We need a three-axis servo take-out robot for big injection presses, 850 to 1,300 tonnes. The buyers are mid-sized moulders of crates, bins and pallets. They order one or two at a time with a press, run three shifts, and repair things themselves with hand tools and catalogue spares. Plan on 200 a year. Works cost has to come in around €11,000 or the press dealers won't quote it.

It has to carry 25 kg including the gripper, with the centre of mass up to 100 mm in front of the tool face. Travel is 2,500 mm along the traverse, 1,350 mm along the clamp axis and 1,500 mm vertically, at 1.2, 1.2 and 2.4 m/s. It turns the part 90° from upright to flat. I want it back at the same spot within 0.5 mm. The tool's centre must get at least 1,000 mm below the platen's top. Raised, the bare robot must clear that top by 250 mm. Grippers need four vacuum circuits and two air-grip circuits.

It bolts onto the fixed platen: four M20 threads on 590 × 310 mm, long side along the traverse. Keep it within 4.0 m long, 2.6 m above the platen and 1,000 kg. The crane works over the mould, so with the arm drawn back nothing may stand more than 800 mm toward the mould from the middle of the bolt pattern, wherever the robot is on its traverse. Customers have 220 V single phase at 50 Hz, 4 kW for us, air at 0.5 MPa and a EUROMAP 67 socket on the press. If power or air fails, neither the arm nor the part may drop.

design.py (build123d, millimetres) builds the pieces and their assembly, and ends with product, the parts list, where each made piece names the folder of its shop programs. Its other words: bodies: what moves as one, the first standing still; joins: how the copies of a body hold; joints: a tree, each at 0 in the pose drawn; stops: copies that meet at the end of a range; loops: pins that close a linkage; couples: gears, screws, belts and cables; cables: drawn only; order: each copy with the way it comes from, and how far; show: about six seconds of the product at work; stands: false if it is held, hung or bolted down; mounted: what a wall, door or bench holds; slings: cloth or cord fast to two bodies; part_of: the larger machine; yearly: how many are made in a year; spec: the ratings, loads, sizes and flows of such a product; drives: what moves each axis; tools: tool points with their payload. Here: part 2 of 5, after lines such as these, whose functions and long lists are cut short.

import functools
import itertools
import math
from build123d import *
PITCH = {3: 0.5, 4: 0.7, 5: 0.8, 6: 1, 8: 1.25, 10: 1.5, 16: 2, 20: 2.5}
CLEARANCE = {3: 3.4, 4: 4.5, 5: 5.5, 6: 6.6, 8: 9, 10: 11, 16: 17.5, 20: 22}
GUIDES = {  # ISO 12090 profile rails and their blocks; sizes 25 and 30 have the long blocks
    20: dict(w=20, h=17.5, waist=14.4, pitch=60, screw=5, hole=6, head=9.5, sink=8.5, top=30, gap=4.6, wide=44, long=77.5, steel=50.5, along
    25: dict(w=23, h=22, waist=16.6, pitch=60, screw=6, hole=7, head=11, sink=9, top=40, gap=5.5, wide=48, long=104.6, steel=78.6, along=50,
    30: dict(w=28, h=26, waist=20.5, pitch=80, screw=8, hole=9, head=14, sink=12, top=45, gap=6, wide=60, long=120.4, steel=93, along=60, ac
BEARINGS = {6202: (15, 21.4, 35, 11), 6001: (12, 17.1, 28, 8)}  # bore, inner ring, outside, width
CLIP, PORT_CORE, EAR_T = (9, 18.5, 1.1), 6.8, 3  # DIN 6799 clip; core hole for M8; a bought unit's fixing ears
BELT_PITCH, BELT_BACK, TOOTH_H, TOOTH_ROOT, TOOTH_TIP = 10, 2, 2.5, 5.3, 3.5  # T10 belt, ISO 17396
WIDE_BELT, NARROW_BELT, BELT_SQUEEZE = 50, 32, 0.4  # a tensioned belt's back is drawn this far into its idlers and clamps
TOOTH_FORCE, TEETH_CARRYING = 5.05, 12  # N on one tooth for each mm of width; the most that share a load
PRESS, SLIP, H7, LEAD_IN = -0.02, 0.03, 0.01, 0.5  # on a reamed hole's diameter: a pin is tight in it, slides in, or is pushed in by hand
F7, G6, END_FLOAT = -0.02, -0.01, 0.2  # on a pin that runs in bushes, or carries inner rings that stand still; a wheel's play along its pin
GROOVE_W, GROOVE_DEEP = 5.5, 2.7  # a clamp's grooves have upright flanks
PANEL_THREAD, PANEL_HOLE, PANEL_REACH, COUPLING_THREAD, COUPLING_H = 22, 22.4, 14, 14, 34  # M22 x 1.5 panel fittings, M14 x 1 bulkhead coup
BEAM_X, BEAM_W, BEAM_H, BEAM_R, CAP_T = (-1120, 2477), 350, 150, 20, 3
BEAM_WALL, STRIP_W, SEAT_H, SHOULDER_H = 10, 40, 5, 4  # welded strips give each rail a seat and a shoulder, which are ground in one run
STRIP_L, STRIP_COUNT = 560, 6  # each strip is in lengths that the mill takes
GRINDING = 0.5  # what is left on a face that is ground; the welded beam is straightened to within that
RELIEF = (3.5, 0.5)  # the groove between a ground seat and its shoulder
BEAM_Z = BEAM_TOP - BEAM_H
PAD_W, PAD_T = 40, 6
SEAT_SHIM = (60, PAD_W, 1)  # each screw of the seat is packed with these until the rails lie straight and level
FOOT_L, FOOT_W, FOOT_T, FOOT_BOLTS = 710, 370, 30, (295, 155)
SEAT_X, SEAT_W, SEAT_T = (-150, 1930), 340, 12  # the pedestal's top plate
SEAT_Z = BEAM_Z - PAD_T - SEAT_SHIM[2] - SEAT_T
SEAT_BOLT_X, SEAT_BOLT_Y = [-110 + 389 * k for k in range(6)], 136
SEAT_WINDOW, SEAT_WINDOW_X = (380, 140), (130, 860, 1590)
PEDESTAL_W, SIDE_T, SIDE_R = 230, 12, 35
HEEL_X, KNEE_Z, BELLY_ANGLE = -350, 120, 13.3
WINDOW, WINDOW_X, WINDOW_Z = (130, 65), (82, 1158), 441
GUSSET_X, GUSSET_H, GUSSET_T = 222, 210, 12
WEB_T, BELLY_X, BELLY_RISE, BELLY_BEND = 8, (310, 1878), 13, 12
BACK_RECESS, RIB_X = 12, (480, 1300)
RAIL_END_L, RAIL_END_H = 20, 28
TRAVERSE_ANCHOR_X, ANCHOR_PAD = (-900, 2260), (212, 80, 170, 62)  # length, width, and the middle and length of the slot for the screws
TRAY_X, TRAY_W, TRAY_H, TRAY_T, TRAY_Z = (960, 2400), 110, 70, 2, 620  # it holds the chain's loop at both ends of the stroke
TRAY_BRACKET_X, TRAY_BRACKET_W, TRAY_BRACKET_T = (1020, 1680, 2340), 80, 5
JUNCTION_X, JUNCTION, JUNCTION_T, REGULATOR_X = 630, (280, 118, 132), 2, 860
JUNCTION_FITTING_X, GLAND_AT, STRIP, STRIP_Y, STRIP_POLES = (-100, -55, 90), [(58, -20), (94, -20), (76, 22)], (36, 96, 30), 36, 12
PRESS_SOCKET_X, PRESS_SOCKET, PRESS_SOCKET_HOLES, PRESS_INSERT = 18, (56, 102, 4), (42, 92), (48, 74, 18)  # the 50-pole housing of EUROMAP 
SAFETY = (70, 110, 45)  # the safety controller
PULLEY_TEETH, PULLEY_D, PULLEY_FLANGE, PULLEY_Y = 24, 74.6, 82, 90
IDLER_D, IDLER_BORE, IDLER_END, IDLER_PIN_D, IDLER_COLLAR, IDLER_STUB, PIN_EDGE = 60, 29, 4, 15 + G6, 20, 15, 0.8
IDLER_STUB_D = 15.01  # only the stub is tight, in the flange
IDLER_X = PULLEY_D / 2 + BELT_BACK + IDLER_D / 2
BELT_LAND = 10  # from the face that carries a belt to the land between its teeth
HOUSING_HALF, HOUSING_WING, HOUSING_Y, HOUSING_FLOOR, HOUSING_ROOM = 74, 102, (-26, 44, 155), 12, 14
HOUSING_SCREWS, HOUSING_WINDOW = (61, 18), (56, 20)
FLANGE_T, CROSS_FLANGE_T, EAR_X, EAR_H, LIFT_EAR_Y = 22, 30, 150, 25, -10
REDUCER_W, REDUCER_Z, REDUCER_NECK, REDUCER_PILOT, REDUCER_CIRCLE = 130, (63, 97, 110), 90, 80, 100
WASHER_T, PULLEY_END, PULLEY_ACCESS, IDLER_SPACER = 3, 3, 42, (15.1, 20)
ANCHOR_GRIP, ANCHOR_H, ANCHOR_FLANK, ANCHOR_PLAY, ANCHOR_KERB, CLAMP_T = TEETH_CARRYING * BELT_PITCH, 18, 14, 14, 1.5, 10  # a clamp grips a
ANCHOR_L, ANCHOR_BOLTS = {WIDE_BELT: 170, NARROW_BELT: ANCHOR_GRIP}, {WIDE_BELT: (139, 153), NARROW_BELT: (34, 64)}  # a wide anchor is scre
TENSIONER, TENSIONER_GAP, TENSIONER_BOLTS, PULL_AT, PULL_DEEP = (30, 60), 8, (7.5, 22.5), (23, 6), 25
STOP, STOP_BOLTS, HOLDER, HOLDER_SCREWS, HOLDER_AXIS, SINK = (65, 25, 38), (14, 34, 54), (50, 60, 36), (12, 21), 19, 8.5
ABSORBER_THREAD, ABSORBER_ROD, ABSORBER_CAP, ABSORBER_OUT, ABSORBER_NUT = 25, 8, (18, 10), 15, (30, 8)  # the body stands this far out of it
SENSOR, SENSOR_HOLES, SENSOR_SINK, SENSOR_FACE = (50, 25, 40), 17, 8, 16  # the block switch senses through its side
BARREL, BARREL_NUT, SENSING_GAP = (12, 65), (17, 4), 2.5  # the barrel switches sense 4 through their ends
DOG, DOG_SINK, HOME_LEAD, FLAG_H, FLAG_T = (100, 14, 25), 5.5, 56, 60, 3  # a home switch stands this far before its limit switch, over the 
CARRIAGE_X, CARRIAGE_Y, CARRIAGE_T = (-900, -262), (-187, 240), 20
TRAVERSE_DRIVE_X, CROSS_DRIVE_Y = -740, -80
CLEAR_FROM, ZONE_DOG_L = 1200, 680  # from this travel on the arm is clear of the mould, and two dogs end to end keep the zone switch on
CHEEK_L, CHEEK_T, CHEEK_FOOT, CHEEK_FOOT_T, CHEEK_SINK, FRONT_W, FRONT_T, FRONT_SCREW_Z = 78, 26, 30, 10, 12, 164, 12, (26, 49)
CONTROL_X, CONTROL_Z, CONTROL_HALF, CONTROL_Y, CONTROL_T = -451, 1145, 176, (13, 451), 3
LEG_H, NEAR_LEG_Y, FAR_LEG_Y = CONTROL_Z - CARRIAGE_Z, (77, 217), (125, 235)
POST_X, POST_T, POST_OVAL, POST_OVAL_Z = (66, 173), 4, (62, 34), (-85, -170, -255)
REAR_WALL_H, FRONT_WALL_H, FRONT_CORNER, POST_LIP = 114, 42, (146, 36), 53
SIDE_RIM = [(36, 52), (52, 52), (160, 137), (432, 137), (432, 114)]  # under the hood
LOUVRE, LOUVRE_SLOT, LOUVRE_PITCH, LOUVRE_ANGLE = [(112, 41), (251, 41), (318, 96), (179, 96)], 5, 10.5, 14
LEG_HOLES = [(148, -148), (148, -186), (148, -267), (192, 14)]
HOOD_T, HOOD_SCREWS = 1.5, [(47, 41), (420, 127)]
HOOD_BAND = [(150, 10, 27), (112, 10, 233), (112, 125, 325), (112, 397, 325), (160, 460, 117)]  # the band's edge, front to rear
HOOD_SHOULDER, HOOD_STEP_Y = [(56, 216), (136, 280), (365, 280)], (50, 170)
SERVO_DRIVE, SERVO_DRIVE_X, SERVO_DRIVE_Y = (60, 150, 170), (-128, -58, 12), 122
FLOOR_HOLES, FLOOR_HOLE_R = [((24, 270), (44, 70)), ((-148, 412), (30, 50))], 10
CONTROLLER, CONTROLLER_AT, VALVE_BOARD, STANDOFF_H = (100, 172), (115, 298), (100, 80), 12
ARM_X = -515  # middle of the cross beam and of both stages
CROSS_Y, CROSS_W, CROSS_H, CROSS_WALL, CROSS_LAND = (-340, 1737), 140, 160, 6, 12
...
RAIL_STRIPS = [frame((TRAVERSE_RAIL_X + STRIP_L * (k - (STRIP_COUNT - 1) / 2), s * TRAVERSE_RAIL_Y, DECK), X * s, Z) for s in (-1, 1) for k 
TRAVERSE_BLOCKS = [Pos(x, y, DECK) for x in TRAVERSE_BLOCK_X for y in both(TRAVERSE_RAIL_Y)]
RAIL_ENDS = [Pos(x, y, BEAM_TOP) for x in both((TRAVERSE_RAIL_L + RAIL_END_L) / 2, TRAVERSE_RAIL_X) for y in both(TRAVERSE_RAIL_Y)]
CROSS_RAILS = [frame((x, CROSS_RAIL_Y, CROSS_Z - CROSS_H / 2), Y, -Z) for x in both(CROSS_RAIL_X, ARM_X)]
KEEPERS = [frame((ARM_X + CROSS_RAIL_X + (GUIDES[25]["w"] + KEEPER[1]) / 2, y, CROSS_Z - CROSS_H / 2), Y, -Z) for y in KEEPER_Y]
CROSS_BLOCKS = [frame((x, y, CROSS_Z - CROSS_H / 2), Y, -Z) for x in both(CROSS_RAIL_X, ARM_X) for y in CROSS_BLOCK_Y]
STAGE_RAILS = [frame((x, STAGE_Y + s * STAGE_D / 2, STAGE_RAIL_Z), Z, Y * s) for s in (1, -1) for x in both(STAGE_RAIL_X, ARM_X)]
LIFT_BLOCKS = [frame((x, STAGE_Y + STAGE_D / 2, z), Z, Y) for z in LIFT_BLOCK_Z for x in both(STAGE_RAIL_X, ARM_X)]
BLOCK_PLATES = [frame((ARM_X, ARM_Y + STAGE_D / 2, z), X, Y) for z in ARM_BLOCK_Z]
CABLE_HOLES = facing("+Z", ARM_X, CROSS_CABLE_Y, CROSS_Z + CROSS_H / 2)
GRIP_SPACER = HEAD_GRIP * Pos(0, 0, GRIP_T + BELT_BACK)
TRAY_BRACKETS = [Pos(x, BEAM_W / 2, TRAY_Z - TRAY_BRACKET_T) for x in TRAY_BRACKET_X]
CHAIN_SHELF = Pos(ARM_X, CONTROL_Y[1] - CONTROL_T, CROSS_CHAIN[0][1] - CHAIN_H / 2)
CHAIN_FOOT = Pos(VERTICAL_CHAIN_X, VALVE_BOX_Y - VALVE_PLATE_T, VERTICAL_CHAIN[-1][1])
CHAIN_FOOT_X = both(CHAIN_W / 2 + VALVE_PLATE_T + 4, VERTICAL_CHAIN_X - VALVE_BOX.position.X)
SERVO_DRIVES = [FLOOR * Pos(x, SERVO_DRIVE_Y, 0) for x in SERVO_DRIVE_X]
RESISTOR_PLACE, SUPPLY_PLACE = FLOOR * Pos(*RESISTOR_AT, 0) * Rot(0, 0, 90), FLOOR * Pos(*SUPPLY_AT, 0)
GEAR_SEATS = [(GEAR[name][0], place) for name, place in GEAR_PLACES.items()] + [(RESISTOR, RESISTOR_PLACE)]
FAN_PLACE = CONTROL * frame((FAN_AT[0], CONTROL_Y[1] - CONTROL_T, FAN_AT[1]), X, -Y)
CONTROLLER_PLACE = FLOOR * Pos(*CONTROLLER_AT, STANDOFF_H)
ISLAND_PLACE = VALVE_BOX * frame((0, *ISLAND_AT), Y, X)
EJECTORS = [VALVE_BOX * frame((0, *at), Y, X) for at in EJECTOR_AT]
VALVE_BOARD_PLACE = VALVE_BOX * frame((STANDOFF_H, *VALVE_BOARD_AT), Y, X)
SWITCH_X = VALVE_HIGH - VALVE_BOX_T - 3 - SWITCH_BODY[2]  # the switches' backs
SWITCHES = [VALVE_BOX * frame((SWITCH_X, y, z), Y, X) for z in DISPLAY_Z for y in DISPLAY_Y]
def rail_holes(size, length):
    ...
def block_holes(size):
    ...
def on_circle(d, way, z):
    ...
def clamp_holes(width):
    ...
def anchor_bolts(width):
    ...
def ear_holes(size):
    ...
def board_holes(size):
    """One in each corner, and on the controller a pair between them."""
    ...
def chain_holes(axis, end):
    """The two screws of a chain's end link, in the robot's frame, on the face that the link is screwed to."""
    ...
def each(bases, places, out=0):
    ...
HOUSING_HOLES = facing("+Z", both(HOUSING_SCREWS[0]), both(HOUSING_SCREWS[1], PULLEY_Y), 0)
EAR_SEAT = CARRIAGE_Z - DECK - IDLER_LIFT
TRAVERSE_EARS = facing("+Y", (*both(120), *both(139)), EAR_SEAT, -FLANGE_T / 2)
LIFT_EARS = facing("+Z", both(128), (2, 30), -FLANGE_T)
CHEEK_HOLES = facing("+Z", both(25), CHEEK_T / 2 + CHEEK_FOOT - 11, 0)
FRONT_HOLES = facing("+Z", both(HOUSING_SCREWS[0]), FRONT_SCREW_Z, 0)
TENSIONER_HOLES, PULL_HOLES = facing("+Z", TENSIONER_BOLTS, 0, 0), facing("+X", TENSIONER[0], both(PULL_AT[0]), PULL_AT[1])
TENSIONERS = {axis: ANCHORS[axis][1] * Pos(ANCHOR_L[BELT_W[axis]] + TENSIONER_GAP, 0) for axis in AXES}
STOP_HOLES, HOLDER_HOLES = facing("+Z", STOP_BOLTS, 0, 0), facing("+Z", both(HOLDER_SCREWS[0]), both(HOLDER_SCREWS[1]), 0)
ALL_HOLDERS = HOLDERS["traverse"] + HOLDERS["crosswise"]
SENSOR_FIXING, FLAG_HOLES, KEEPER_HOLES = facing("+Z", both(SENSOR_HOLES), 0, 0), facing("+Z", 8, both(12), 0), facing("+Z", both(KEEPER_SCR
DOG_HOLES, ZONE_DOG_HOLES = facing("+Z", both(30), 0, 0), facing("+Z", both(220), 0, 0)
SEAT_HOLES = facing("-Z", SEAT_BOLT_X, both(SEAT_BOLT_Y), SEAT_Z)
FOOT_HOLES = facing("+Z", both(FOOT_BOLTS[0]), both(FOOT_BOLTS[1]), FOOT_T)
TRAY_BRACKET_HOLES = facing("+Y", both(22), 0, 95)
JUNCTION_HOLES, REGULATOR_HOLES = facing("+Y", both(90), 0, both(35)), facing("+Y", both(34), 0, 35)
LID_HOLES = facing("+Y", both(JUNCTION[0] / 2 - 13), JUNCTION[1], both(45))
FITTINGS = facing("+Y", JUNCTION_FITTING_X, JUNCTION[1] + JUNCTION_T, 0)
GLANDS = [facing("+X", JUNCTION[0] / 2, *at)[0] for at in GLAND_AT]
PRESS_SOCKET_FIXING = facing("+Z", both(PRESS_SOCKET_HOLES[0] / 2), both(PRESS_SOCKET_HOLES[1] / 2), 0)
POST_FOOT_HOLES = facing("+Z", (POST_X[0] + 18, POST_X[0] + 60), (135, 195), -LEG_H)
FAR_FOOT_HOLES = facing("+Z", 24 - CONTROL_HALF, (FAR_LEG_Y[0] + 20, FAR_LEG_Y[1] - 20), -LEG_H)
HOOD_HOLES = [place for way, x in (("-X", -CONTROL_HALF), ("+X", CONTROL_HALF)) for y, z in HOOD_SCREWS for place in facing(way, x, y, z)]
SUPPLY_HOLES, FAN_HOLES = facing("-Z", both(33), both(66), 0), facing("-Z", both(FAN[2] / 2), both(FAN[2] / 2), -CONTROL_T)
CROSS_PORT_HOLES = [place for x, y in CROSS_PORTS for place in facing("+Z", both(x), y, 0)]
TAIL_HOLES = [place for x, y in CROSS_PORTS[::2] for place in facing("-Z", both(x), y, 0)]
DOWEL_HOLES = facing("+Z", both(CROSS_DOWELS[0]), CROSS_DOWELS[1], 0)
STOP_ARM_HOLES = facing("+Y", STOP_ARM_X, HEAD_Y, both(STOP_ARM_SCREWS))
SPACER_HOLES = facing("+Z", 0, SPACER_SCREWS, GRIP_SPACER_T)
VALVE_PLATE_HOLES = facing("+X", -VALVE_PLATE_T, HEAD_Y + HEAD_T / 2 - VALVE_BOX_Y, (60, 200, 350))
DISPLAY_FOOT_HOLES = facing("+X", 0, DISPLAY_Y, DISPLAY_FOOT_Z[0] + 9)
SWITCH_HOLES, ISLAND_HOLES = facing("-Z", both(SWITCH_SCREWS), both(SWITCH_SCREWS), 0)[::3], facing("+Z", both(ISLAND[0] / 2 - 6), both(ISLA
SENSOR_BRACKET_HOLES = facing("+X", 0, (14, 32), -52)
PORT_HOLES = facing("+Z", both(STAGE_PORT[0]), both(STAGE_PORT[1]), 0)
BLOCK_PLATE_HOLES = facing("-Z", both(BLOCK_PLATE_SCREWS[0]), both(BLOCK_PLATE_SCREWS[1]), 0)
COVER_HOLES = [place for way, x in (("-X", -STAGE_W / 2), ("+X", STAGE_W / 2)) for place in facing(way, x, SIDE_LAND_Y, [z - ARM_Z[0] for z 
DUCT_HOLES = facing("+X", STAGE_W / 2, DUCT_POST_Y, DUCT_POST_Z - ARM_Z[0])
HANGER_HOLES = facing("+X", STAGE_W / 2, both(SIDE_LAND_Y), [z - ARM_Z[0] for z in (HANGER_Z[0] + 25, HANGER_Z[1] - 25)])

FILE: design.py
TOOL_SOCKET = frame((70, -6, 0), Y, -Z)
WRIST_HOLES = facing("+Z", both(WRIST_SCREW_X), WRIST_SCREW_Y, WRIST_TOP)
CYLINDER_FIXING = facing("-Z", both(CYLINDER_HOLES / 2), both(CYLINDER_HOLES / 2), 0)
CYLINDER_PORTS = facing("-Y", 0, -CYLINDER_W / 2, (14, CYLINDER_L - 9))
SLIDE_PAD_HOLES = facing("+Z", both(SLIDE_PAD_SCREWS[0]), SLIDE_PAD_SCREWS[1], 0)
GIB_HOLES = facing("-Z", GIB_T / 2, GIB_SCREWS, 0)
CRANK_LOCK, CLEVIS_LOCK = facing("-Z", (FORK + LUG_W) / 4, CRANK, TOOL_Z[0]), facing("-Z", (FORK + CLEVIS_W) / 4, 0, -EYE_R)  # set screws hold the link's pins
PIVOT_LOCK = facing("-Z", WRIST_STOP_X, 0, -WRIST_BOSS)  # a set screw bears on the pivot pin
WRIST_STOPS = facing("-Y", both(WRIST_STOP_X), WRIST_Y[0], WRIST_STOP_Z) + facing("-Z", both(WRIST_STOP_X), WRIST_STOP_Y, WRIST_HEEL_Z)


def anchor_holes(axis):
    """Where a belt's two anchors are screwed down. The near one has no tensioner: the belt draws its slots' ends against the screws."""
    near, far = ANCHORS[axis]
    return each([near * Pos(ANCHOR_PLAY / 2, 0), far], anchor_bolts(BELT_W[axis]))


def tensioner_holes(axis):
    return carried(TENSIONERS[axis], TENSIONER_HOLES)


def valve_box_screws():
    """Where the valve box is screwed to the tabs of its back plate, on its outside."""
    places = [facing("+X", x, VALVE_SCREW_Y, z)[0] for x, z in zip((VALVE_LOW, VALVE_HIGH), VALVE_SCREW_Z)]
    for a, b in (VALVE_SECTION[1:3], VALVE_SECTION[3:5]):
        a, b = Vector(18, *a), Vector(18, *b)
        places.append(frame((a + b) / 2, X, X.cross(b - a)))
    return places


# ================================================================ pedestal
def belly_z(x):
    return KNEE_Z + (x - FOOT_L / 2) * math.tan(math.radians(BELLY_ANGLE))


BETWEEN_SIDES = both(PEDESTAL_W / 2 - SIDE_T)
BACK_LEAN = math.atan2(SEAT_X[0] - HEEL_X, SEAT_Z - FOOT_T)
BACK_L = (SEAT_Z - FOOT_T - WEB_T * math.sin(BACK_LEAN)) / math.cos(BACK_LEAN)
BACK_WALL = frame((HEEL_X + BACK_RECESS + WEB_T, 0, FOOT_T), (math.sin(BACK_LEAN), 0, math.cos(BACK_LEAN)), (-math.cos(BACK_LEAN), 0, math.sin(BACK_LEAN)))
PEDESTAL_SIDES = [frame((0, y, 0), X, -Y) for y in (BETWEEN_SIDES[0], PEDESTAL_W / 2)]
RIBS = [frame((x, 0, SEAT_Z), Y, X) for x in RIB_X]
GUSSETS = [frame((x - s * GUSSET_T / 2, s * PEDESTAL_W / 2, FOOT_T), Y * s, X * s) for s in (-1, 1) for x in both(GUSSET_X)]


def make_foot_plate():
    with BuildPart() as plate:
        with BuildSketch():
            RectangleRounded(FOOT_L, FOOT_W, 5)
        extrude(amount=FOOT_T)
        clear(FOOT_HOLES, 20, FOOT_T)  # for the M20 screws into the press's fixed platen
    return plate.part


def make_seat_plate():
    with BuildPart() as plate:
        with BuildSketch():
            outline(corners(SEAT_X, both(SEAT_W / 2), 5))
            with Locations(*[(x, 0) for x in SEAT_WINDOW_X]):
                RectangleRounded(*SEAT_WINDOW, 30, mode=CUT)
        extrude(amount=SEAT_T)
        clear(seen_from(Pos(0, 0, SEAT_Z), SEAT_HOLES), 16, SEAT_T)
    return plate.part


def make_pedestal_side():
    with BuildPart() as side:
        with BuildSketch():
            outline([(HEEL_X, FOOT_T), (FOOT_L / 2, FOOT_T), (FOOT_L / 2, KNEE_Z, SIDE_R), (SEAT_X[1], belly_z(SEAT_X[1]), SIDE_R), (SEAT_X[1], SEAT_Z), (SEAT_X[0], SEAT_Z)])
            with Locations(*[(x, WINDOW_Z) for x in WINDOW_X]):
                RectangleRounded(*WINDOW, 10, mode=CUT)
        extrude(amount=SIDE_T)
    return side.part


def make_belly():
    near, far = BELLY_X
    with BuildPart() as belly:
        facets = band([(near, FOOT_T), (near, belly_z(near) + BELLY_RISE), (far, belly_z(far) + BELLY_RISE), (far, SEAT_Z)], "Y", BETWEEN_SIDES)
        fold(WEB_T, Z, [facets[1], facets[0][::-1], facets[2]], radius=BELLY_BEND)
    return belly.part


def make_back_wall():
    with BuildPart() as wall:
        with BuildSketch():
            outline(corners((0, BACK_L), BETWEEN_SIDES))
        extrude(amount=WEB_T)
    return wall.part


def make_rib(x):
    height = SEAT_Z - belly_z(x + WEB_T) - BELLY_RISE - WEB_T / math.cos(math.radians(BELLY_ANGLE))
    with BuildPart() as rib:
        with BuildSketch():
            outline(corners(BETWEEN_SIDES, (-height, 0)))
            with Locations((0, -height / 2)):
                RectangleRounded(110, height - 90, 25, mode=CUT)
        extrude(amount=WEB_T)
    return rib.part


def make_tall_rib():
    return make_rib(RIB_X[0])


def make_short_rib():
    return make_rib(RIB_X[1])


def make_gusset():
    toe, land = (FOOT_W - PEDESTAL_W) / 2 - 2, 8
    with BuildPart() as gusset:
        with BuildSketch():
            outline([(0, 0), (toe, 0), (toe, land), (land, GUSSET_H), (0, GUSSET_H)])
        extrude(amount=GUSSET_T)
    return gusset.part


# ================================================================ traverse beam
BOLT_PADS = [Pos(0, y, BEAM_Z - PAD_T) for y in both(SEAT_BOLT_Y)]
BEAM_CAPS = [frame((x, 0, BEAM_Z + BEAM_H / 2), Y, X) for x in (BEAM_X[0] - CAP_T, BEAM_X[1])]
TRAY = Pos(0, TRAVERSE_CHAIN_Y, TRAY_Z)
SEAT_SHIMS = [frame((x, s * SEAT_BOLT_Y, SEAT_Z + SEAT_T), X * s, Z) for s in (-1, 1) for x in SEAT_BOLT_X]
STRIP_HOLES = rail_holes(30, STRIP_L)


def make_traverse_beam():
    with BuildPart() as beam:
        with BuildSketch(Plane.YZ.offset(BEAM_X[0])):
            with Locations((0, BEAM_H / 2)):
                RectangleRounded(BEAM_W, BEAM_H, BEAM_R)
                RectangleRounded(BEAM_W - 2 * BEAM_WALL, BEAM_H - 2 * BEAM_WALL, BEAM_R - BEAM_WALL, mode=CUT)
        extrude(amount=BEAM_X[1] - BEAM_X[0])
        m8 = carried(Pos(), each(RAIL_STRIPS, STRIP_HOLES) + anchor_holes("traverse") + tensioner_holes("traverse"), -SEAT_H)
        m8 += RAIL_ENDS + each(STOPS["traverse"], STOP_HOLES) + each(TRAY_BRACKETS, TRAY_BRACKET_HOLES)
        drill(seen_from(BEAM, m8), 8, BEAM_WALL)
        drill(seen_from(BEAM, carried(JUNCTION_BOX, JUNCTION_HOLES) + carried(REGULATOR, REGULATOR_HOLES)), 6, BEAM_WALL)
        drill(seen_from(BEAM, each(TRAVERSE_DOGS, DOG_HOLES) + each(ZONE_DOGS, ZONE_DOG_HOLES)), 5, BEAM_WALL)
        drill(seen_from(BEAM, carried(SAFETY_PLACE, ear_holes(SAFETY)), -EAR_T - JUNCTION_T), 4, BEAM_WALL)
        drill(seen_from(BEAM, SEAT_HOLES, SEAT_Z - BEAM_Z), 16, BEAM_WALL)
    return beam.part


def make_rail_strip(stock=0):
    length, shoulder = both(STRIP_L / 2), -GUIDES[30]["w"] / 2
    with BuildPart() as strip:
        block(length, both(STRIP_W / 2), (-SEAT_H, stock))
        block(length, (-STRIP_W / 2, shoulder + stock), (0, SHOULDER_H))
        block(length, (shoulder + stock, shoulder + RELIEF[0]), (-RELIEF[1], stock), CUT)
        drill(carried(Pos(), STRIP_HOLES, stock), 8, SEAT_H + stock)
    return strip.part


def make_seat_shim():
    l, w, t = SEAT_SHIM
    with BuildPart() as shim:
        with BuildSketch():
            RectangleRounded(l, w, 2)
            with Locations((0, -w / 2)):  # it slides in past the screw
                SlotCenterToCenter(w, CLEARANCE[16], 90, mode=CUT)
        extrude(amount=t)
    return shim.part


def make_anchor_pad():  # it brings an anchor up to the rails' seat
    with BuildPart() as pad:
        with BuildSketch():
            outline(corners((0, ANCHOR_PAD[0]), both(ANCHOR_PAD[1] / 2), 3))
            with Locations((ANCHOR_PAD[2], 0)):
                SlotCenterToCenter(ANCHOR_PAD[3], CLEARANCE[8], mode=CUT)
        extrude(amount=-SEAT_H)
    return pad.part


def make_bolt_pad():
    with BuildPart() as pad:
        with BuildSketch():
            outline(corners(SEAT_X, both(PAD_W / 2)))
        extrude(amount=PAD_T)
        drill(facing("-Z", SEAT_BOLT_X, 0, 0), 16, PAD_T)
    return pad.part


def make_beam_cap():
    with BuildPart() as cap:
        with BuildSketch():
            RectangleRounded(BEAM_W - 2, BEAM_H - 2, BEAM_R - 1)  # a step of 1 takes the weld
        extrude(amount=CAP_T)
    return cap.part


def make_rail_end():
    with BuildPart() as end:
        block(both(RAIL_END_L / 2), both(GUIDES[30]["w"] / 2), (0, RAIL_END_H))
        clear([Pos(0, 0, RAIL_END_H)], 8, RAIL_END_H)
    return end.part


def make_tray():
    half = TRAY_W / 2
    with BuildPart() as tray:
        facets = band([(-half, TRAY_H), (-half, 0), (half, 0), (half, TRAY_H)], "X", TRAY_X)
        fold(TRAY_T, Z, [facets[1], facets[0][::-1], facets[2]])
        clear(seen_from(TRAY, chain_holes("traverse", 1)), 5, TRAY_T)
    return tray.part


def make_tray_bracket():
    with BuildPart() as bracket:
        fold(TRAY_BRACKET_T, Z, band([(TRAVERSE_CHAIN_Y - BEAM_W / 2 + TRAY_W / 2, 0), (0, 0), (0, 112)], "X", both(TRAY_BRACKET_W / 2)))
        clear(carried(Pos(), TRAY_BRACKET_HOLES, TRAY_BRACKET_T), 8, TRAY_BRACKET_T)
        drill(seen_from(TRAY_BRACKETS[0], chain_holes("traverse", 1), -TRAY_T), 5, TRAY_BRACKET_T)
    return bracket.part


def make_junction_box():
    half, deep, lip = JUNCTION[0] / 2, JUNCTION[1], 24
    with BuildPart() as box:
        facets = band([(lip - half, deep), (-half, deep), (-half, 0), (half, 0), (half, deep), (half - lip, deep)], "Z", both(JUNCTION[2] / 2 - 0.5))
        fold(JUNCTION_T, Y, [facets[2], facets[3], facets[4], facets[1][::-1], facets[0][::-1]])
        clear(carried(Pos(), JUNCTION_HOLES, JUNCTION_T), 6, JUNCTION_T)
        clear(seen_from(JUNCTION_BOX, carried(SAFETY_PLACE, ear_holes(SAFETY), -EAR_T)), 4, JUNCTION_T)
        nut_holes(LID_HOLES + seen_from(JUNCTION_BOX, carried(STRIP_PLACE, ear_holes(STRIP), -EAR_T)), 4, JUNCTION_T)
        drill(GLANDS, PANEL_HOLE, JUNCTION_T)
    return box.part


def make_junction_lid():
    front, half = JUNCTION[1] + JUNCTION_T, JUNCTION[2] / 2 + JUNCTION_T + 1.5
    with BuildPart() as lid:
        facets = band([(1, -half), (front, -half), (front, half), (1, half)], "X", both(JUNCTION[0] / 2))
        fold(JUNCTION_T, -Y, [facets[1], facets[0][::-1], facets[2]])
        clear(carried(Pos(), LID_HOLES, JUNCTION_T), 4, JUNCTION_T)
        drill(FITTINGS, PANEL_HOLE, JUNCTION_T)
        with BuildSketch(Plane(JUNCTION_BOX.inverse() * PRESS_SOCKET_PLACE)):
            RectangleRounded(PRESS_INSERT[0] + 1, PRESS_INSERT[1] + 1, 2)
        extrude(amount=-JUNCTION_T, mode=CUT)
        nut_holes(seen_from(JUNCTION_BOX, carried(PRESS_SOCKET_PLACE, PRESS_SOCKET_FIXING)), 4, JUNCTION_T)
    return lid.part

# ================================================================ belt drive
def tee(wing, low, high):
    """The outline of a drive, with wings that reach out so far between those heights."""
    bottom, shoulder, top = HOUSING_Y
    ear = [(HOUSING_WING, bottom, 4), (HOUSING_WING, low, 4.5)] if low > bottom else []
    return mirrored(ear + [(wing, low, 4), (wing, high, 4), (HOUSING_HALF, high, 12), (HOUSING_HALF, top, 4)])


def make_flange(t, shape):
    with BuildPart() as flange:
        with BuildSketch():
            outline(shape)
        extrude(amount=-t)
        ream(facing("-Z", 0, PULLEY_Y, -t), REDUCER_PILOT + SLIP, t)
        clear(carried(Pos(0, PULLEY_Y), on_circle(REDUCER_CIRCLE, "+Z", 0)), 8, t, 8.5)
        ream(facing("+Z", both(IDLER_X), 0, 0), BEARINGS[6202][0] + PRESS, t)
        drill(HOUSING_HOLES, 8, t)
    return flange.part


def make_traverse_flange():
    with BuildPart() as flange:
        add(make_flange(FLANGE_T, tee(EAR_X, EAR_SEAT, EAR_SEAT + EAR_H)))
        clear(carried(Pos(), TRAVERSE_EARS, EAR_H), 8, EAR_H)
    return flange.part


def make_cross_flange():
    return make_flange(CROSS_FLANGE_T, tee(HOUSING_WING, *HOUSING_Y[:2]))


def make_lift_flange():
    with BuildPart() as flange:
        add(make_flange(FLANGE_T, tee(EAR_X, LIFT_EAR_Y, HOUSING_Y[1])))
        clear(carried(Pos(), LIFT_EARS, FLANGE_T), 8, FLANGE_T)
    return flange.part


def make_housing(width):
    room, wall, roof = pocket(width), PULLEY_FLANGE / 2 + 7, IDLER_D / 2 + 3
    with BuildPart() as housing:
        with BuildSketch():
            outline(tee(HOUSING_WING, *HOUSING_Y[:2]))
        extrude(amount=room + HOUSING_FLOOR)
        with BuildSketch():
            outline(mirrored([(EAR_X, -IDLER_D), (EAR_X, roof), (wall, roof, 4), (wall, PULLEY_Y + wall, 12)]))
        extrude(amount=room, mode=CUT)
        top = Pos(0, 0, room + HOUSING_FLOOR)
        ream(facing("-Z", both(IDLER_X), 0, room), BEARINGS[6202][0] + SLIP, HOUSING_FLOOR)
        drill([top * Pos(0, PULLEY_Y)], PULLEY_ACCESS, HOUSING_FLOOR)
        clear(carried(top, HOUSING_HOLES), 8, room + HOUSING_FLOOR)
        with BuildSketch(Plane((0, HOUSING_Y[2], room / 2), X, Y)):  # the belt is seen through this window
            SlotOverall(*HOUSING_WINDOW)
        extrude(amount=PULLEY_Y - HOUSING_Y[2], mode=CUT)
    return housing.part


def make_wide_housing():
    return make_housing(WIDE_BELT)


def make_narrow_housing():
    return make_housing(NARROW_BELT)


def make_idler(width):
    length, (bore, ring, seat, deep) = pocket(width) - 2 * IDLER_END, BEARINGS[6202]
    with BuildPart() as idler:
        with BuildSketch(Plane.XZ):
            outline(corners((IDLER_BORE / 2, IDLER_D / 2), (0, length)))
            for ends in ((0, deep), (length - deep, length)):
                outline(corners((0, (seat + PRESS) / 2), ends), CUT)
        revolve(axis=Axis.Z)
        rims = idler.edges().filter_by(GeomType.CIRCLE).group_by(Axis.Z)
        chamfer(rims[0] + rims[-1], LEAD_IN)
    return idler.part


def make_wide_idler():
    return make_idler(WIDE_BELT)


def make_narrow_idler():
    return make_idler(NARROW_BELT)


def make_idler_pin(width):
    with BuildPart() as pin:
        boss([Pos(0, 0, -IDLER_STUB)], IDLER_STUB_D, IDLER_STUB)
        boss([Pos()], IDLER_COLLAR, IDLER_END)
        boss([Pos()], IDLER_PIN_D, pocket(width) + HOUSING_FLOOR - 1)
        rims = pin.edges().filter_by(GeomType.CIRCLE).sort_by(Axis.Z)
        chamfer([rims[0], rims[-1]], PIN_EDGE)
    return pin.part


def make_wide_idler_pin():
    return make_idler_pin(WIDE_BELT)


def make_narrow_idler_pin():
    return make_idler_pin(NARROW_BELT)


def make_ring(bore, d, t):
    with BuildPart() as ring:
        with BuildSketch():
            Circle(d / 2)
            Circle(bore / 2, mode=CUT)
        extrude(amount=t)
    return ring.part


def make_idler_spacer():
    return make_ring(*IDLER_SPACER, IDLER_END - END_FLOAT)


def make_idler_sleeve(width):  # it keeps the inner rings apart
    return make_ring(*IDLER_SPACER, pocket(width) - 2 * (IDLER_END + BEARINGS[6202][3]))


def make_wide_idler_sleeve():
    return make_idler_sleeve(WIDE_BELT)


def make_narrow_idler_sleeve():
    return make_idler_sleeve(NARROW_BELT)


def make_pulley_washer():
    return make_ring(CLEARANCE[8], 32, WASHER_T)


def make_cheek():
    with BuildPart() as cheek:
        block(both(CHEEK_L / 2), both(CHEEK_T / 2), (0, CHEEK_H))
        block(both(CHEEK_L / 2), (0, CHEEK_T / 2 + CHEEK_FOOT), (0, CHEEK_FOOT_T))
        clear(facing("-Z", both(HOUSING_SCREWS[1]), 0, 0), 8, CHEEK_H, CHEEK_SINK)
        clear(carried(Pos(), CHEEK_HOLES, CHEEK_FOOT_T), 8, CHEEK_FOOT_T)
        tap(facing("+X", CHEEK_L / 2, 0, FRONT_SCREW_Z) + facing("-X", -CHEEK_L / 2, 0, FRONT_SCREW_Z), 5, 10)
    return cheek.part


def make_stand_front():
    with BuildPart() as plate:
        with BuildSketch():
            outline(corners(both(FRONT_W / 2), (0, CHEEK_H)))
        extrude(amount=FRONT_T)
        clear(carried(Pos(), FRONT_HOLES, FRONT_T), 5, FRONT_T)
    return plate.part


# ---------------------------------------------------------------- belt ends, stops and dogs
def anchor_slots(width):
    """Cuts the slots for an anchor's screws out of the sketch."""
    with Locations(*anchor_bolts(width)):
        SlotCenterToCenter(ANCHOR_PLAY, CLEARANCE[8 if width == WIDE_BELT else 6], mode=CUT)


def make_anchor(width):
    length, half, bed, kerb = ANCHOR_L[width], width / 2 + ANCHOR_FLANK, width / 2 + 0.15, BELT_LAND + ANCHOR_KERB
    with BuildPart() as anchor:
        with BuildSketch():
            outline(corners((0, length), both(half)))
            anchor_slots(width)
        extrude(amount=ANCHOR_H)
        block((0, ANCHOR_GRIP + 2.5), both(half), (kerb, ANCHOR_H), CUT)
        with BuildSketch(Plane.XY.offset(BELT_LAND)):  # the belt's bed
            outline([(0, -bed), (ANCHOR_GRIP + 2.5, -bed, 2.1), (ANCHOR_GRIP + 2.5, bed, 2.1), (0, bed)])
        extrude(amount=ANCHOR_KERB, mode=CUT)
        with BuildSketch(Plane.XY.offset(kerb)):
            with Locations((ANCHOR_GRIP / 2, 0)), GridLocations(BELT_PITCH, 0, TEETH_CARRYING, 1):
                RectangleRounded(GROOVE_W, width + 4.4, 2.1)
        extrude(amount=-GROOVE_DEEP - ANCHOR_KERB, mode=CUT)
        drill(carried(Pos(), clamp_holes(width), ANCHOR_KERB), 6, kerb)
        tap(carried(Pos(length - TENSIONER[0], 0), PULL_HOLES), 6, PULL_DEEP)
    return anchor.part


def make_wide_anchor():
    return make_anchor(WIDE_BELT)


def make_narrow_anchor():
    return make_anchor(NARROW_BELT)


def make_belt_clamp(width):
    with BuildPart() as clamp:
        with BuildSketch():
            outline(corners((0, ANCHOR_GRIP), both(width / 2 + ANCHOR_FLANK)))
            anchor_slots(width)
        extrude(amount=CLAMP_T)
        clear(carried(Pos(), clamp_holes(width), CLAMP_T - BELT_LAND), 6, CLAMP_T)
    return clamp.part


def make_wide_clamp():
    return make_belt_clamp(WIDE_BELT)


def make_narrow_clamp():
    return make_belt_clamp(NARROW_BELT)


def make_tensioner():
    with BuildPart() as tensioner:
        block((0, TENSIONER[0]), both(TENSIONER[1] / 2), (0, ANCHOR_H))
        clear(carried(Pos(), TENSIONER_HOLES, ANCHOR_H), 8, ANCHOR_H)
        clear(PULL_HOLES, 6, TENSIONER[0])
    return tensioner.part


def make_stop():
    with BuildPart() as stop:
        block((0, STOP[0]), both(STOP[1] / 2), (0, STOP[2]))
        clear(carried(Pos(), STOP_HOLES, STOP[2]), 8, STOP[2], SINK)
    return stop.part


def make_absorber_holder():
    l, w, h = HOLDER
    with BuildPart() as holder:
        block(both(l / 2), both(w / 2), (0, h))
        drill(facing("+X", l / 2, 0, HOLDER_AXIS), ABSORBER_THREAD, l)
        clear(carried(Pos(), HOLDER_HOLES, h), 8, h, SINK)
    return holder.part


def make_stop_arm():
    back, tip, front = STOP_ARM_NOSE
    near, neck = STAGE_Y + STOP_LANE + STOP[1] / 2, LIFT_LIMIT_Y + BARREL[0]
    with BuildPart() as arm:
        with BuildSketch():
            outline([(HEAD_X[0], HEAD_Y), (HEAD_X[0], neck + back - HEAD_X[0], 20), (back, neck, 8.5), (back, front, 2), (tip, front, 2), (tip, near, 2), (back, near, 8.5), (back, HEAD_Y)])
        extrude(amount=STOP_ARM_T / 2, both=True)
        drill([Pos(*LIFT_ABSORBER, STOP_ARM_T / 2)], ABSORBER_THREAD, STOP_ARM_T)
        drill(facing("+X", tip, LIFT_LIMIT_Y, 0), BARREL[0], tip - back)
        tap(STOP_ARM_HOLES, 10, 28)
    return arm.part


def make_dog(length=DOG[0], holes=DOG_HOLES):
    with BuildPart() as dog:
        block(both(length / 2), both(DOG[1] / 2), (0, DOG[2]))
        clear(carried(Pos(), holes, DOG[2]), 5, DOG[2], DOG_SINK)
    return dog.part


def make_zone_dog():
    return make_dog(ZONE_DOG_L, ZONE_DOG_HOLES)


def make_flag():
    with BuildPart() as flag:
        with BuildSketch():
            outline(corners((-40, 18), both(FLAG_H / 2), 3))
        extrude(amount=FLAG_T)
        clear(carried(Pos(), FLAG_HOLES, FLAG_T), 5, FLAG_T)
    return flag.part


# ================================================================ carriage
def make_carriage_plate():
    room = pocket(WIDE_BELT)
    with BuildPart() as plate:
        with BuildSketch():
            outline(corners([x - ARM_X for x in CARRIAGE_X], CARRIAGE_Y, 3))
            outline(corners(both(HOUSING_WING + 5, TRAVERSE_DRIVE_X - ARM_X), (-room / 2 - HOUSING_FLOOR - 2, room / 2 + FLANGE_T + 2), 4), CUT)
        extrude(amount=-CARRIAGE_T)
        clear(seen_from(CARRIAGE, each(TRAVERSE_BLOCKS, block_holes(30)), CARRIAGE_T), 8, CARRIAGE_T, 8.5)
        clear(seen_from(CARRIAGE, each(CROSS_BLOCKS, block_holes(25)), CARRIAGE_T), 6, CARRIAGE_T, 6.5)
        m8 = carried(DRIVE["traverse"], TRAVERSE_EARS) + each(CHEEKS, CHEEK_HOLES) + carried(CONTROL, POST_FOOT_HOLES + FAR_FOOT_HOLES)
        drill(seen_from(CARRIAGE, m8 + each(ALL_HOLDERS, HOLDER_HOLES)), 8, CARRIAGE_T)
        drill(seen_from(CARRIAGE, BARREL_SEATS[:-1]), BARREL[0], CARRIAGE_T)
    return plate.part


# ---------------------------------------------------------------- control housing: a weldment of 3 mm sheet
def side_facet(x, leg):
    rear = CONTROL_Y[1]
    shape = [(FRONT_CORNER[1], 0), (leg[0], 0), (leg[0], -LEG_H), (leg[1], -LEG_H), (leg[1], 0), (rear, 0), (rear, REAR_WALL_H)] + SIDE_RIM[::-1]
    return [(x, y, z) for y, z in shape]


def make_near_side():
    with BuildPart() as side:
        with BuildSketch(Plane.YZ.offset(CONTROL_HALF)):
            outline([point[1:] for point in side_facet(0, NEAR_LEG_Y)])
            field, way = Face(rounded(LOUVRE)), Vector(1, 0).rotate(Axis.Z, -LOUVRE_ANGLE)
            for k in range(-5, 6):
                middle = field.center() + Z.cross(way) * k * LOUVRE_PITCH
                for run in (field & Edge.make_line(middle - way * 200, middle + way * 200) or Compound([])).edges().filter_by(lambda edge: edge.length > 10):
                    with Locations(run @ 0.5):
                        SlotCenterToCenter(round(run.length), LOUVRE_SLOT, -LOUVRE_ANGLE, mode=CUT)
            with Locations(*LEG_HOLES):
                Circle(CLEARANCE[5] / 2, mode=CUT)
        extrude(amount=-CONTROL_T)
        nut_holes(HOOD_HOLES[2:], 5, CONTROL_T)
    return side.part


def make_far_side():
    near, far = FAR_LEG_Y
    with BuildPart() as side:
        fold(CONTROL_T, X, [side_facet(-CONTROL_HALF, FAR_LEG_Y), [(x, y, -LEG_H) for x, y in ((-CONTROL_HALF, near), (-CONTROL_HALF, far), (36 - CONTROL_HALF, far), (36 - CONTROL_HALF, near))]])
        nut_holes(HOOD_HOLES[:2], 5, CONTROL_T)
        clear(carried(Pos(), FAR_FOOT_HOLES, CONTROL_T), 8, CONTROL_T)
    return side.part


def front_wall_path():
    return [(CONTROL_T - CONTROL_HALF, FRONT_CORNER[1]), (-FRONT_CORNER[0], CONTROL_Y[0]), (FRONT_CORNER[0], CONTROL_Y[0]), (CONTROL_HALF - CONTROL_T, FRONT_CORNER[1])]


def make_control_floor():
    half, rear, notch = CONTROL_HALF - CONTROL_T, CONTROL_Y[1], both(CHAIN_W / 2 + 3, ARM_X - CONTROL_X)
    sill = CHAIN_SHELF.position.Z - CONTROL_Z - 1
    wall = [(half, 0), (-half, 0), (-half, REAR_WALL_H), (notch[0], REAR_WALL_H), (notch[0], sill), (notch[1], sill), (notch[1], REAR_WALL_H), (half, REAR_WALL_H)]
    with BuildPart() as floor:
        fold(CONTROL_T, Z, [[(x, y, 0) for x, y in front_wall_path() + [(half, rear), (-half, rear)]], [(x, rear, z) for x, z in wall]])
        with BuildSketch():  # cable ways
            for at, size in FLOOR_HOLES:
                with Locations(at):
                    RectangleRounded(*size, FLOOR_HOLE_R)
        extrude(amount=CONTROL_T, mode=CUT)
        with BuildSketch(Plane(CONTROL.inverse() * FAN_PLACE)):  # fan grille
            for k in range(-4, 5):
                with Locations((0, 9 * k)):
                    SlotOverall(round(2 * math.sqrt(42 ** 2 - (9 * k) ** 2)), 5)
        extrude(amount=-CONTROL_T, mode=CUT)
        nut_holes(seen_from(CONTROL, each(SERVO_DRIVES, ear_holes(SERVO_DRIVE), -EAR_T) + [hole for size, place in GEAR_SEATS for hole in carried(place, ear_holes(size), -EAR_T)]), 4, CONTROL_T)
        drill(seen_from(CONTROL, carried(CONTROLLER_PLACE, board_holes(CONTROLLER), -STANDOFF_H)), 3, CONTROL_T)
        clear(seen_from(CONTROL, carried(FAN_PLACE, FAN_HOLES)), 4, CONTROL_T)
        nut_holes(seen_from(CONTROL, chain_holes("traverse", 0)), 5, CONTROL_T)
        clear(seen_from(CONTROL, carried(SUPPLY_PLACE, SUPPLY_HOLES), CONTROL_T), 3, CONTROL_T)
    return floor.part


def make_front_wall():
    with BuildPart() as wall:
        facets = band(front_wall_path(), "Z", (CONTROL_T, FRONT_WALL_H))
        fold(CONTROL_T, Y, [facets[1], facets[0][::-1], facets[2]], beside=[side_facet(x, NEAR_LEG_Y) for x in both(CONTROL_HALF - CONTROL_T)])
    return wall.part


def make_control_post():
    near, far = NEAR_LEG_Y
    with BuildPart() as post:
        facets = band([(far, -LEG_H), (near, -LEG_H), (near, 0), (near + POST_LIP, 0)], "X", POST_X)
        fold(POST_T, Y, [facets[1], facets[0][::-1], facets[2]])
        with BuildSketch(Plane.XZ.offset(-near)):
            with Locations(*[(sum(POST_X) / 2, z) for z in POST_OVAL_Z]):
                SlotOverall(*POST_OVAL)
        extrude(amount=-POST_T, mode=CUT)
        clear(carried(Pos(), POST_FOOT_HOLES, POST_T), 8, POST_T)
    return post.part


def make_chain_shelf():
    with BuildPart() as shelf:
        fold(CONTROL_T, -Z, band([(CROSS_CHAIN[0][0] - CHAIN_SHELF.position.Y, 0), (0, 0), (0, -40)], "X", both(CHAIN_W / 2)))
        nut_holes(seen_from(CHAIN_SHELF, chain_holes("crosswise", 0)), 5, CONTROL_T)
    return shelf.part


# ---------------------------------------------------------------- hood: a band and two sides, folded and welded
def hood_facets(hand):
    """The facets of the band, and of the side at +x (hand 1) or -x."""
    x, edge = CONTROL_HALF + HOOD_T, [Vector(p) for p in HOOD_BAND]
    shoulder = [Vector(x, y, z) for y, z in HOOD_SHOULDER]
    feet = []
    for low, high, top in ((edge[0], edge[1], shoulder[0]), (edge[4], edge[3], shoulder[2])):  # the corner facets are flat
        normal = (high - low).cross(top - low)
        feet.append(Vector(x, low.Y - (x - low.X) * normal.X / normal.Y, low.Z))
    ridge = [feet[0], *shoulder, feet[1]]
    panel = ridge + [Vector(x, y, foot.Z) for y, foot in zip(HOOD_STEP_Y[::-1], feet[::-1])]
    side = [panel] + [[a, b, d, c] for (a, b), (c, d) in zip(itertools.pairwise(ridge), itertools.pairwise(edge))]
    strip = [[a, Vector(-a.X, a.Y, a.Z), Vector(-b.X, b.Y, b.Z), b] for a, b in itertools.pairwise(edge)]
    return strip, [[Vector(p.X * hand, p.Y, p.Z) for p in facet] for facet in side]


def make_hood_band():
    with BuildPart() as hood:
        fold(HOOD_T, Y, hood_facets(1)[0], beside=hood_facets(1)[1] + hood_facets(-1)[1])
    return hood.part


def make_near_hood_side():
    strip, side = hood_facets(1)
    with BuildPart() as hood:
        fold(HOOD_T, -X, side, beside=strip, relief=1.2)
        clear(carried(Pos(), HOOD_HOLES[2:], HOOD_T), 5, HOOD_T)
    return hood.part


def make_far_hood_side():
    with BuildPart() as hood:
        add(make_near_hood_side())
        mirror(about=Plane.YZ, mode=Mode.REPLACE)
    return hood.part


# ================================================================ cross beam and head
def cross_voids():
    half, top, web, land = CROSS_W / 2, CROSS_H / 2, CROSS_WALL / 2, CROSS_LAND
    (low_x, low_y), (port_x, middle), (_, high_y) = CROSS_PORTS
    upper = [(port_x - land, middle + web), (port_x - land, middle + land), (half - CROSS_WALL, middle + land), (half - CROSS_WALL, high_y - land), (port_x - land, high_y - land), (port_x - land, top - CROSS_WALL)]
    lower = [(low_x - land, land - top), (low_x - land, low_y + land), (low_x + land, low_y + land), (low_x + land, land - top), (half - land, land - top),
             (half - land, middle - land), (port_x - land, middle - land), (port_x - land, middle - web)]
    return [mirrored([(x, y, 3) for x, y in void]) for void in (upper, lower)]


def raised_lands(shoulder, w, levels, ribs=True):
    """Adds to a profile's sketch a land that wide for each rail, and a rib beside it with a relief at its root."""
    for s, level in itertools.product((-1, 1), levels):
        up = math.copysign(1, level)
        outline(corners((s * shoulder, s * (shoulder + w)), (level - up, level + up * GRINDING)))
        if ribs:
            outline(corners((s * (shoulder - RIB[0]), s * (shoulder + GRINDING)), (level - up, level + up * RIB[1]), 0.4))
            outline(corners((s * (shoulder + GRINDING), s * (shoulder + RELIEF[0])), (level - up * RELIEF[1], level + up * RIB[1])), CUT)


def rail_seats(shoulder, w, levels, span, ribs=True):
    """Finishes those lands and ribs. They are longer than any mill of the shop, so they are ground"""
    for s, level in itertools.product((-1, 1), levels):
        up = math.copysign(1, level)
        block((s * shoulder, s * (shoulder + w)), (level, level + up * GRINDING), span, CUT)
        if ribs:
            block((s * shoulder, s * (shoulder + GRINDING)), (level - up * RELIEF[1], level + up * RIB[1]), span, CUT)


CROSS_SHOULDER, STAGE_SHOULDER = CROSS_RAIL_X - GUIDES[25]["w"] / 2, STAGE_RAIL_X - GUIDES[20]["w"] / 2


def cross_section():
    with BuildSketch() as section:
        RectangleRounded(CROSS_W, CROSS_H, 2)
        raised_lands(CROSS_SHOULDER, GUIDES[25]["w"], [-CROSS_H / 2])
        for void in cross_voids():
            outline(void, CUT)
        with Locations(*CROSS_PORT_HOLES):
            Circle((10 - PITCH[10]) / 2, mode=CUT)
    return section.face()


def make_cross_beam():
    length = CROSS_Y[1] - CROSS_Y[0]
    with BuildPart() as beam:
        extrude(cross_section(), -length)
        rail_seats(CROSS_SHOULDER, GUIDES[25]["w"], [-CROSS_H / 2], (-length, 0))
        drill(DOWEL_HOLES, DOWEL[0] + PRESS, DOWEL_DEEP + 1)
        drill(CROSS_PORT_HOLES + carried(Pos(0, 0, -length), TAIL_HOLES), 10, 30)
        drill(seen_from(CROSS, each(CROSS_RAILS, rail_holes(25, CROSS_RAIL_L))), 6, CROSS_LAND)
        tap(seen_from(CROSS, each(KEEPERS, KEEPER_HOLES)), 4, 10)
        tap(seen_from(CROSS, facing("+X", CROSS_FACE, SPARE_HOLE_Y, SPARE_HOLE_Z)), 4, 5)
        drill(seen_from(CROSS, anchor_holes("crosswise")), 6, CROSS_LAND)
        drill(seen_from(CROSS, tensioner_holes("crosswise") + each(STOPS["crosswise"], STOP_HOLES)), 8, CROSS_LAND)
        tap(seen_from(CROSS, each(CROSS_DOGS, DOG_HOLES)), 5, 12)
        drill(seen_from(CROSS, chain_holes("crosswise", 1)), 5, CROSS_WALL)
        drill(seen_from(CROSS, CABLE_HOLES), CABLE_HOLE, CROSS_WALL)
    return beam.part


def make_keeper():
    with BuildPart() as keeper:
        with BuildSketch():
            RectangleRounded(*KEEPER[:2], 1)
        extrude(amount=KEEPER[2])
        clear(carried(Pos(), KEEPER_HOLES, KEEPER[2]), 4, KEEPER[2])
    return keeper.part


def make_tail_cap():
    with BuildPart() as cap:
        with BuildSketch():
            RectangleRounded(CROSS_W, CROSS_H, 2)
        extrude(amount=TAIL_T)
        clear(TAIL_HOLES, 10, TAIL_T)
    return cap.part


def make_head_plate():
    (left, right), (low, high) = [x - ARM_X for x in HEAD_X], [z - CROSS_Z for z in HEAD_Z]
    notch, (below, above) = HEAD_NOTCH[0] - ARM_X, both(HEAD_NOTCH[1] / 2, LIFT_DRIVE_Z - CROSS_Z)
    ear, peak = HEAD_EAR_X - ARM_X, STOP_ARM_Z[1] + STOP_ARM_T / 2 - CROSS_Z  # for the upper stop arm
    with BuildPart() as plate:
        with BuildSketch():
            outline([(left, low, 4), (right, low, 4), (right, high, 4), (ear, high, 10), (ear, peak, 4), (left, peak, 4),
                     (left, above, 4), (notch, above, 10), (notch, below, 10), (left, below, 4)])
        extrude(amount=HEAD_T)
        clear(carried(Pos(), CROSS_PORT_HOLES, HEAD_T), 10, HEAD_T, 10.5)
        clear(seen_from(CROSS, each(LIFT_BLOCKS, block_holes(20)), HEAD_T), 5, HEAD_T)
        clear(seen_from(CROSS, each(STOP_ARMS, STOP_ARM_HOLES), HEAD_T), 10, HEAD_T)
        clear(seen_from(CROSS, carried(GRIP_SPACER, SPACER_HOLES), HEAD_T), 8, HEAD_T)
        drill(carried(Pos(), DOWEL_HOLES, HEAD_T), DOWEL[0] + SLIP, HEAD_T)
        drill(seen_from(CROSS, carried(DRIVE["lift"], LIFT_EARS)), 8, HEAD_T)
        tap(seen_from(CROSS, carried(VALVE_BOX, VALVE_PLATE_HOLES)), 6, 16)
    return plate.part


# ---------------------------------------------------------------- valve box
def valve_face_x(z):
    low, high = VALVE_STEP_Z
    return VALVE_LOW + (VALVE_HIGH - VALVE_LOW) * min(max((z - low) / (high - low), 0), 1)


def valve_facets():
    """The facets of the box's face and of its wall. The face's upper front edge is bevelled."""
    front, bevel = VALVE_SECTION[2][0], VALVE_SECTION[4][0]
    low, high = [[(valve_face_x(z), y, z) for y in (0, edge)] for z, edge in zip(VALVE_STEP_Z, (front, bevel))]
    rim = [(VALVE_LOW if y == front else valve_face_x(z), y, z) for y, z in VALVE_SECTION]
    face = [high + rim[4:], high + low[::-1], low + rim[2::-1], [high[1], rim[4], rim[3], low[1]]]
    wall = [[(0, *a[1:]), a, b, (0, *b[1:])] for a, b in itertools.pairwise(rim)]
    return face, wall

def make_valve_face():
    face, wall = valve_facets()
    with BuildPart() as panel:
        fold(VALVE_BOX_T, -X, face, beside=wall)
        with BuildSketch(Plane.YZ.offset(VALVE_HIGH)):
            with Locations(*[(y, KNOCKOUT_Z) for y in DISPLAY_Y]):  # knock-outs hang on two tags each
                RectangleRounded(*DISPLAY_WINDOW, 2)
                RectangleRounded(DISPLAY_WINDOW[0] - 3, DISPLAY_WINDOW[1] - 3, 0.5, mode=CUT)
                Rectangle(3, DISPLAY_WINDOW[1], mode=CUT)
            with Locations(*itertools.product(DISPLAY_Y, DISPLAY_Z)):
                RectangleRounded(*DISPLAY_WINDOW, 2)
        extrude(amount=-VALVE_BOX_T, mode=CUT)
        clear(valve_box_screws()[:2], 4, VALVE_BOX_T)
    return panel.part


def make_valve_wall():
    face, wall = valve_facets()
    with BuildPart() as panel:
        fold(VALVE_BOX_T, Z, wall, beside=face)
        block((0, CHAIN_FOOT_X[1] + 2), (0, -CHAIN_H - 16), both(5, VALVE_SECTION[-1][1]), CUT)  # way in for the chain and the cables
        clear(valve_box_screws()[2:], 4, VALVE_BOX_T)
        drill(seen_from(VALVE_BOX, [SILENCER_PLACE]), PANEL_HOLE, VALVE_BOX_T)
    return panel.part


def make_valve_plate():
    t, inner = VALVE_PLATE_T, VALVE_BOX_T
    back = inset([Vector(-t, *p) for p in VALVE_SECTION], [inner] * 5 + [0])
    bottom, top = back[0].Z + 1, back[5].Z - 1
    edge = [(valve_face_x(z) - inner - gap, 0, z) for z, gap in ((bottom, 0), (32, 0), (32, 6), (VALVE_STEP_Z[0], 6), (VALVE_STEP_Z[1], 6), (363, 6), (363, 0), (top, 0))]
    facets = [back, [(-t, 0, top), (-t, 0, bottom)] + edge]
    facets += [[a, b, (b[0], -32, b[2]), (a[0], -32, a[2])] for a, b in (edge[:2], edge[-2:])]
    for a, b in (back[1:3], back[3:5]):
        a, b = (a + b) / 2 - (b - a).normalized() * 12, (a + b) / 2 + (b - a).normalized() * 12
        facets.append([a, b, b + X * 32, a + X * 32])
    with BuildPart() as plate:
        fold(t, X, facets)
        nut_holes(carried(Pos(), valve_box_screws(), -inner), 4, t)
        clear(carried(Pos(), VALVE_PLATE_HOLES, t), 6, t)
        clear(seen_from(VALVE_BOX, carried(SENSOR_BRACKET, SENSOR_BRACKET_HOLES), t), 4, t)
        nut_holes(DISPLAY_FOOT_HOLES + seen_from(VALVE_BOX, carried(ISLAND_PLACE, ISLAND_HOLES) + each(EJECTORS, ear_holes(EJECTOR), -EAR_T)), 4, t)
        drill(seen_from(VALVE_BOX, carried(VALVE_BOARD_PLACE, board_holes(VALVE_BOARD), -STANDOFF_H)), 3, t)
        nut_holes(seen_from(VALVE_BOX, chain_holes("lift", 1), -t), 5, t)
    return plate.part


def make_display_bracket():
    foot, shelf = DISPLAY_FOOT_Z
    with BuildPart() as bracket:
        path = [(0, foot), (0, shelf), (SWITCH_X - BRACKET_T, shelf), (SWITCH_X - BRACKET_T, DISPLAY_Z[0] + 20)]
        fold(BRACKET_T, X, band(path, "Y", (DISPLAY_Y[0] - 22, DISPLAY_Y[1] + 22)))
        clear(carried(Pos(), DISPLAY_FOOT_HOLES, BRACKET_T), 4, BRACKET_T)
        clear(seen_from(VALVE_BOX, each(SWITCHES, SWITCH_HOLES), BRACKET_T), 3, BRACKET_T)
        drill(seen_from(VALVE_BOX, SWITCHES), 14, BRACKET_T)
    return bracket.part


def make_chain_foot():
    half, t = CHAIN_W / 2 + VALVE_PLATE_T + 4, VALVE_PLATE_T
    with BuildPart() as foot:
        facets = band([(-half, -24), (-half, 0), (half, 0), (half, -24)], "Z", (0, CHAIN_FOOT_H))
        fold(t, -Y, [facets[1], facets[0][::-1], facets[2]])
        clear(seen_from(CHAIN_FOOT, chain_holes("lift", 1)), 5, t)
    return foot.part


def make_sensor_bracket():
    with BuildPart() as bracket:
        fold(VALVE_PLATE_T, -X, [[(0, -25, 0), (0, 40, 0), (0, 40, -62), (0, 4, -62), (0, -25, -30)], [(0, -25, 0), (0, 25, 0), (-SENSOR[1], 25, 0), (-SENSOR[1], -25, 0)]])
        nut_holes(SENSOR_BRACKET_HOLES + seen_from(SENSOR_BRACKET, carried(ARM_UP_SWITCH, SENSOR_FIXING)), 4, VALVE_PLATE_T)
    return bracket.part


# ================================================================ telescope
def stage_void():
    x, y, (port_x, port_y) = STAGE_W / 2, STAGE_D / 2, STAGE_PORT
    quarter = [(x - STAGE_WALL, 18), (x - STAGE_LAND, 18), (x - STAGE_LAND, port_y - 8), (port_x - 8, port_y - 8), (port_x - 8, y - STAGE_LAND), (40, y - STAGE_LAND), (40, y - STAGE_WALL)]
    return mirrored([(a, -b, 2) for a, b in quarter[::-1]] + [(a, b, 2) for a, b in quarter])


def stage_section(first):
    with BuildSketch() as section:
        Rectangle(STAGE_W, STAGE_D)
        raised_lands(STAGE_SHOULDER, GUIDES[20]["w"], both(STAGE_D / 2) if first else [STAGE_D / 2], ribs=first)
        outline(stage_void(), CUT)
        with Locations(*PORT_HOLES):
            Circle(PORT_CORE / 2, mode=CUT)
    return section.face()


def stage_profile(length, first):
    """Adds that length of the first or the second stage's profile, with its ports tapped at each end."""
    extrude(stage_section(first), length)
    drill(carried(Pos(0, 0, length), PORT_HOLES) + carried(Rot(180, 0, 0), PORT_HOLES), 8, 26)


def make_first_stage():
    length = STAGE_Z[1] - STAGE_Z[0] - SHIM_T
    with BuildPart() as stage:
        stage_profile(length, first=True)
        rail_seats(STAGE_SHOULDER, GUIDES[20]["w"], both(STAGE_D / 2), (0, length))
        drill(seen_from(STAGE, each(STAGE_RAILS, rail_holes(20, STAGE_RAIL_L)) + each(FLAGS, FLAG_HOLES)), 5, STAGE_LAND)
        drill(seen_from(STAGE, anchor_holes("lift") + tensioner_holes("lift") + each(STOPS["lift"], STOP_HOLES)), 8, STAGE_LAND)
    return stage.part


def make_second_stage():
    length = ARM_Z[1] - ARM_Z[0]
    with BuildPart() as stage:
        stage_profile(length, first=False)
        rail_seats(STAGE_SHOULDER, GUIDES[20]["w"], [STAGE_D / 2], (LAND_FROM, length), ribs=False)
        clear(seen_from(ARM, each(BLOCK_PLATES, BLOCK_PLATE_HOLES), STAGE_LAND), 6, STAGE_LAND)
        drill(seen_from(ARM, each(BLOCK_PLATES, BLOCK_PLATE_HOLES), STAGE_D), ACCESS_D, STAGE_LAND)  # those screws are reached from the front
        drill(COVER_HOLES + HANGER_HOLES, 5, STAGE_LAND)
        drill(DUCT_HOLES, 4, STAGE_LAND)
    return stage.part
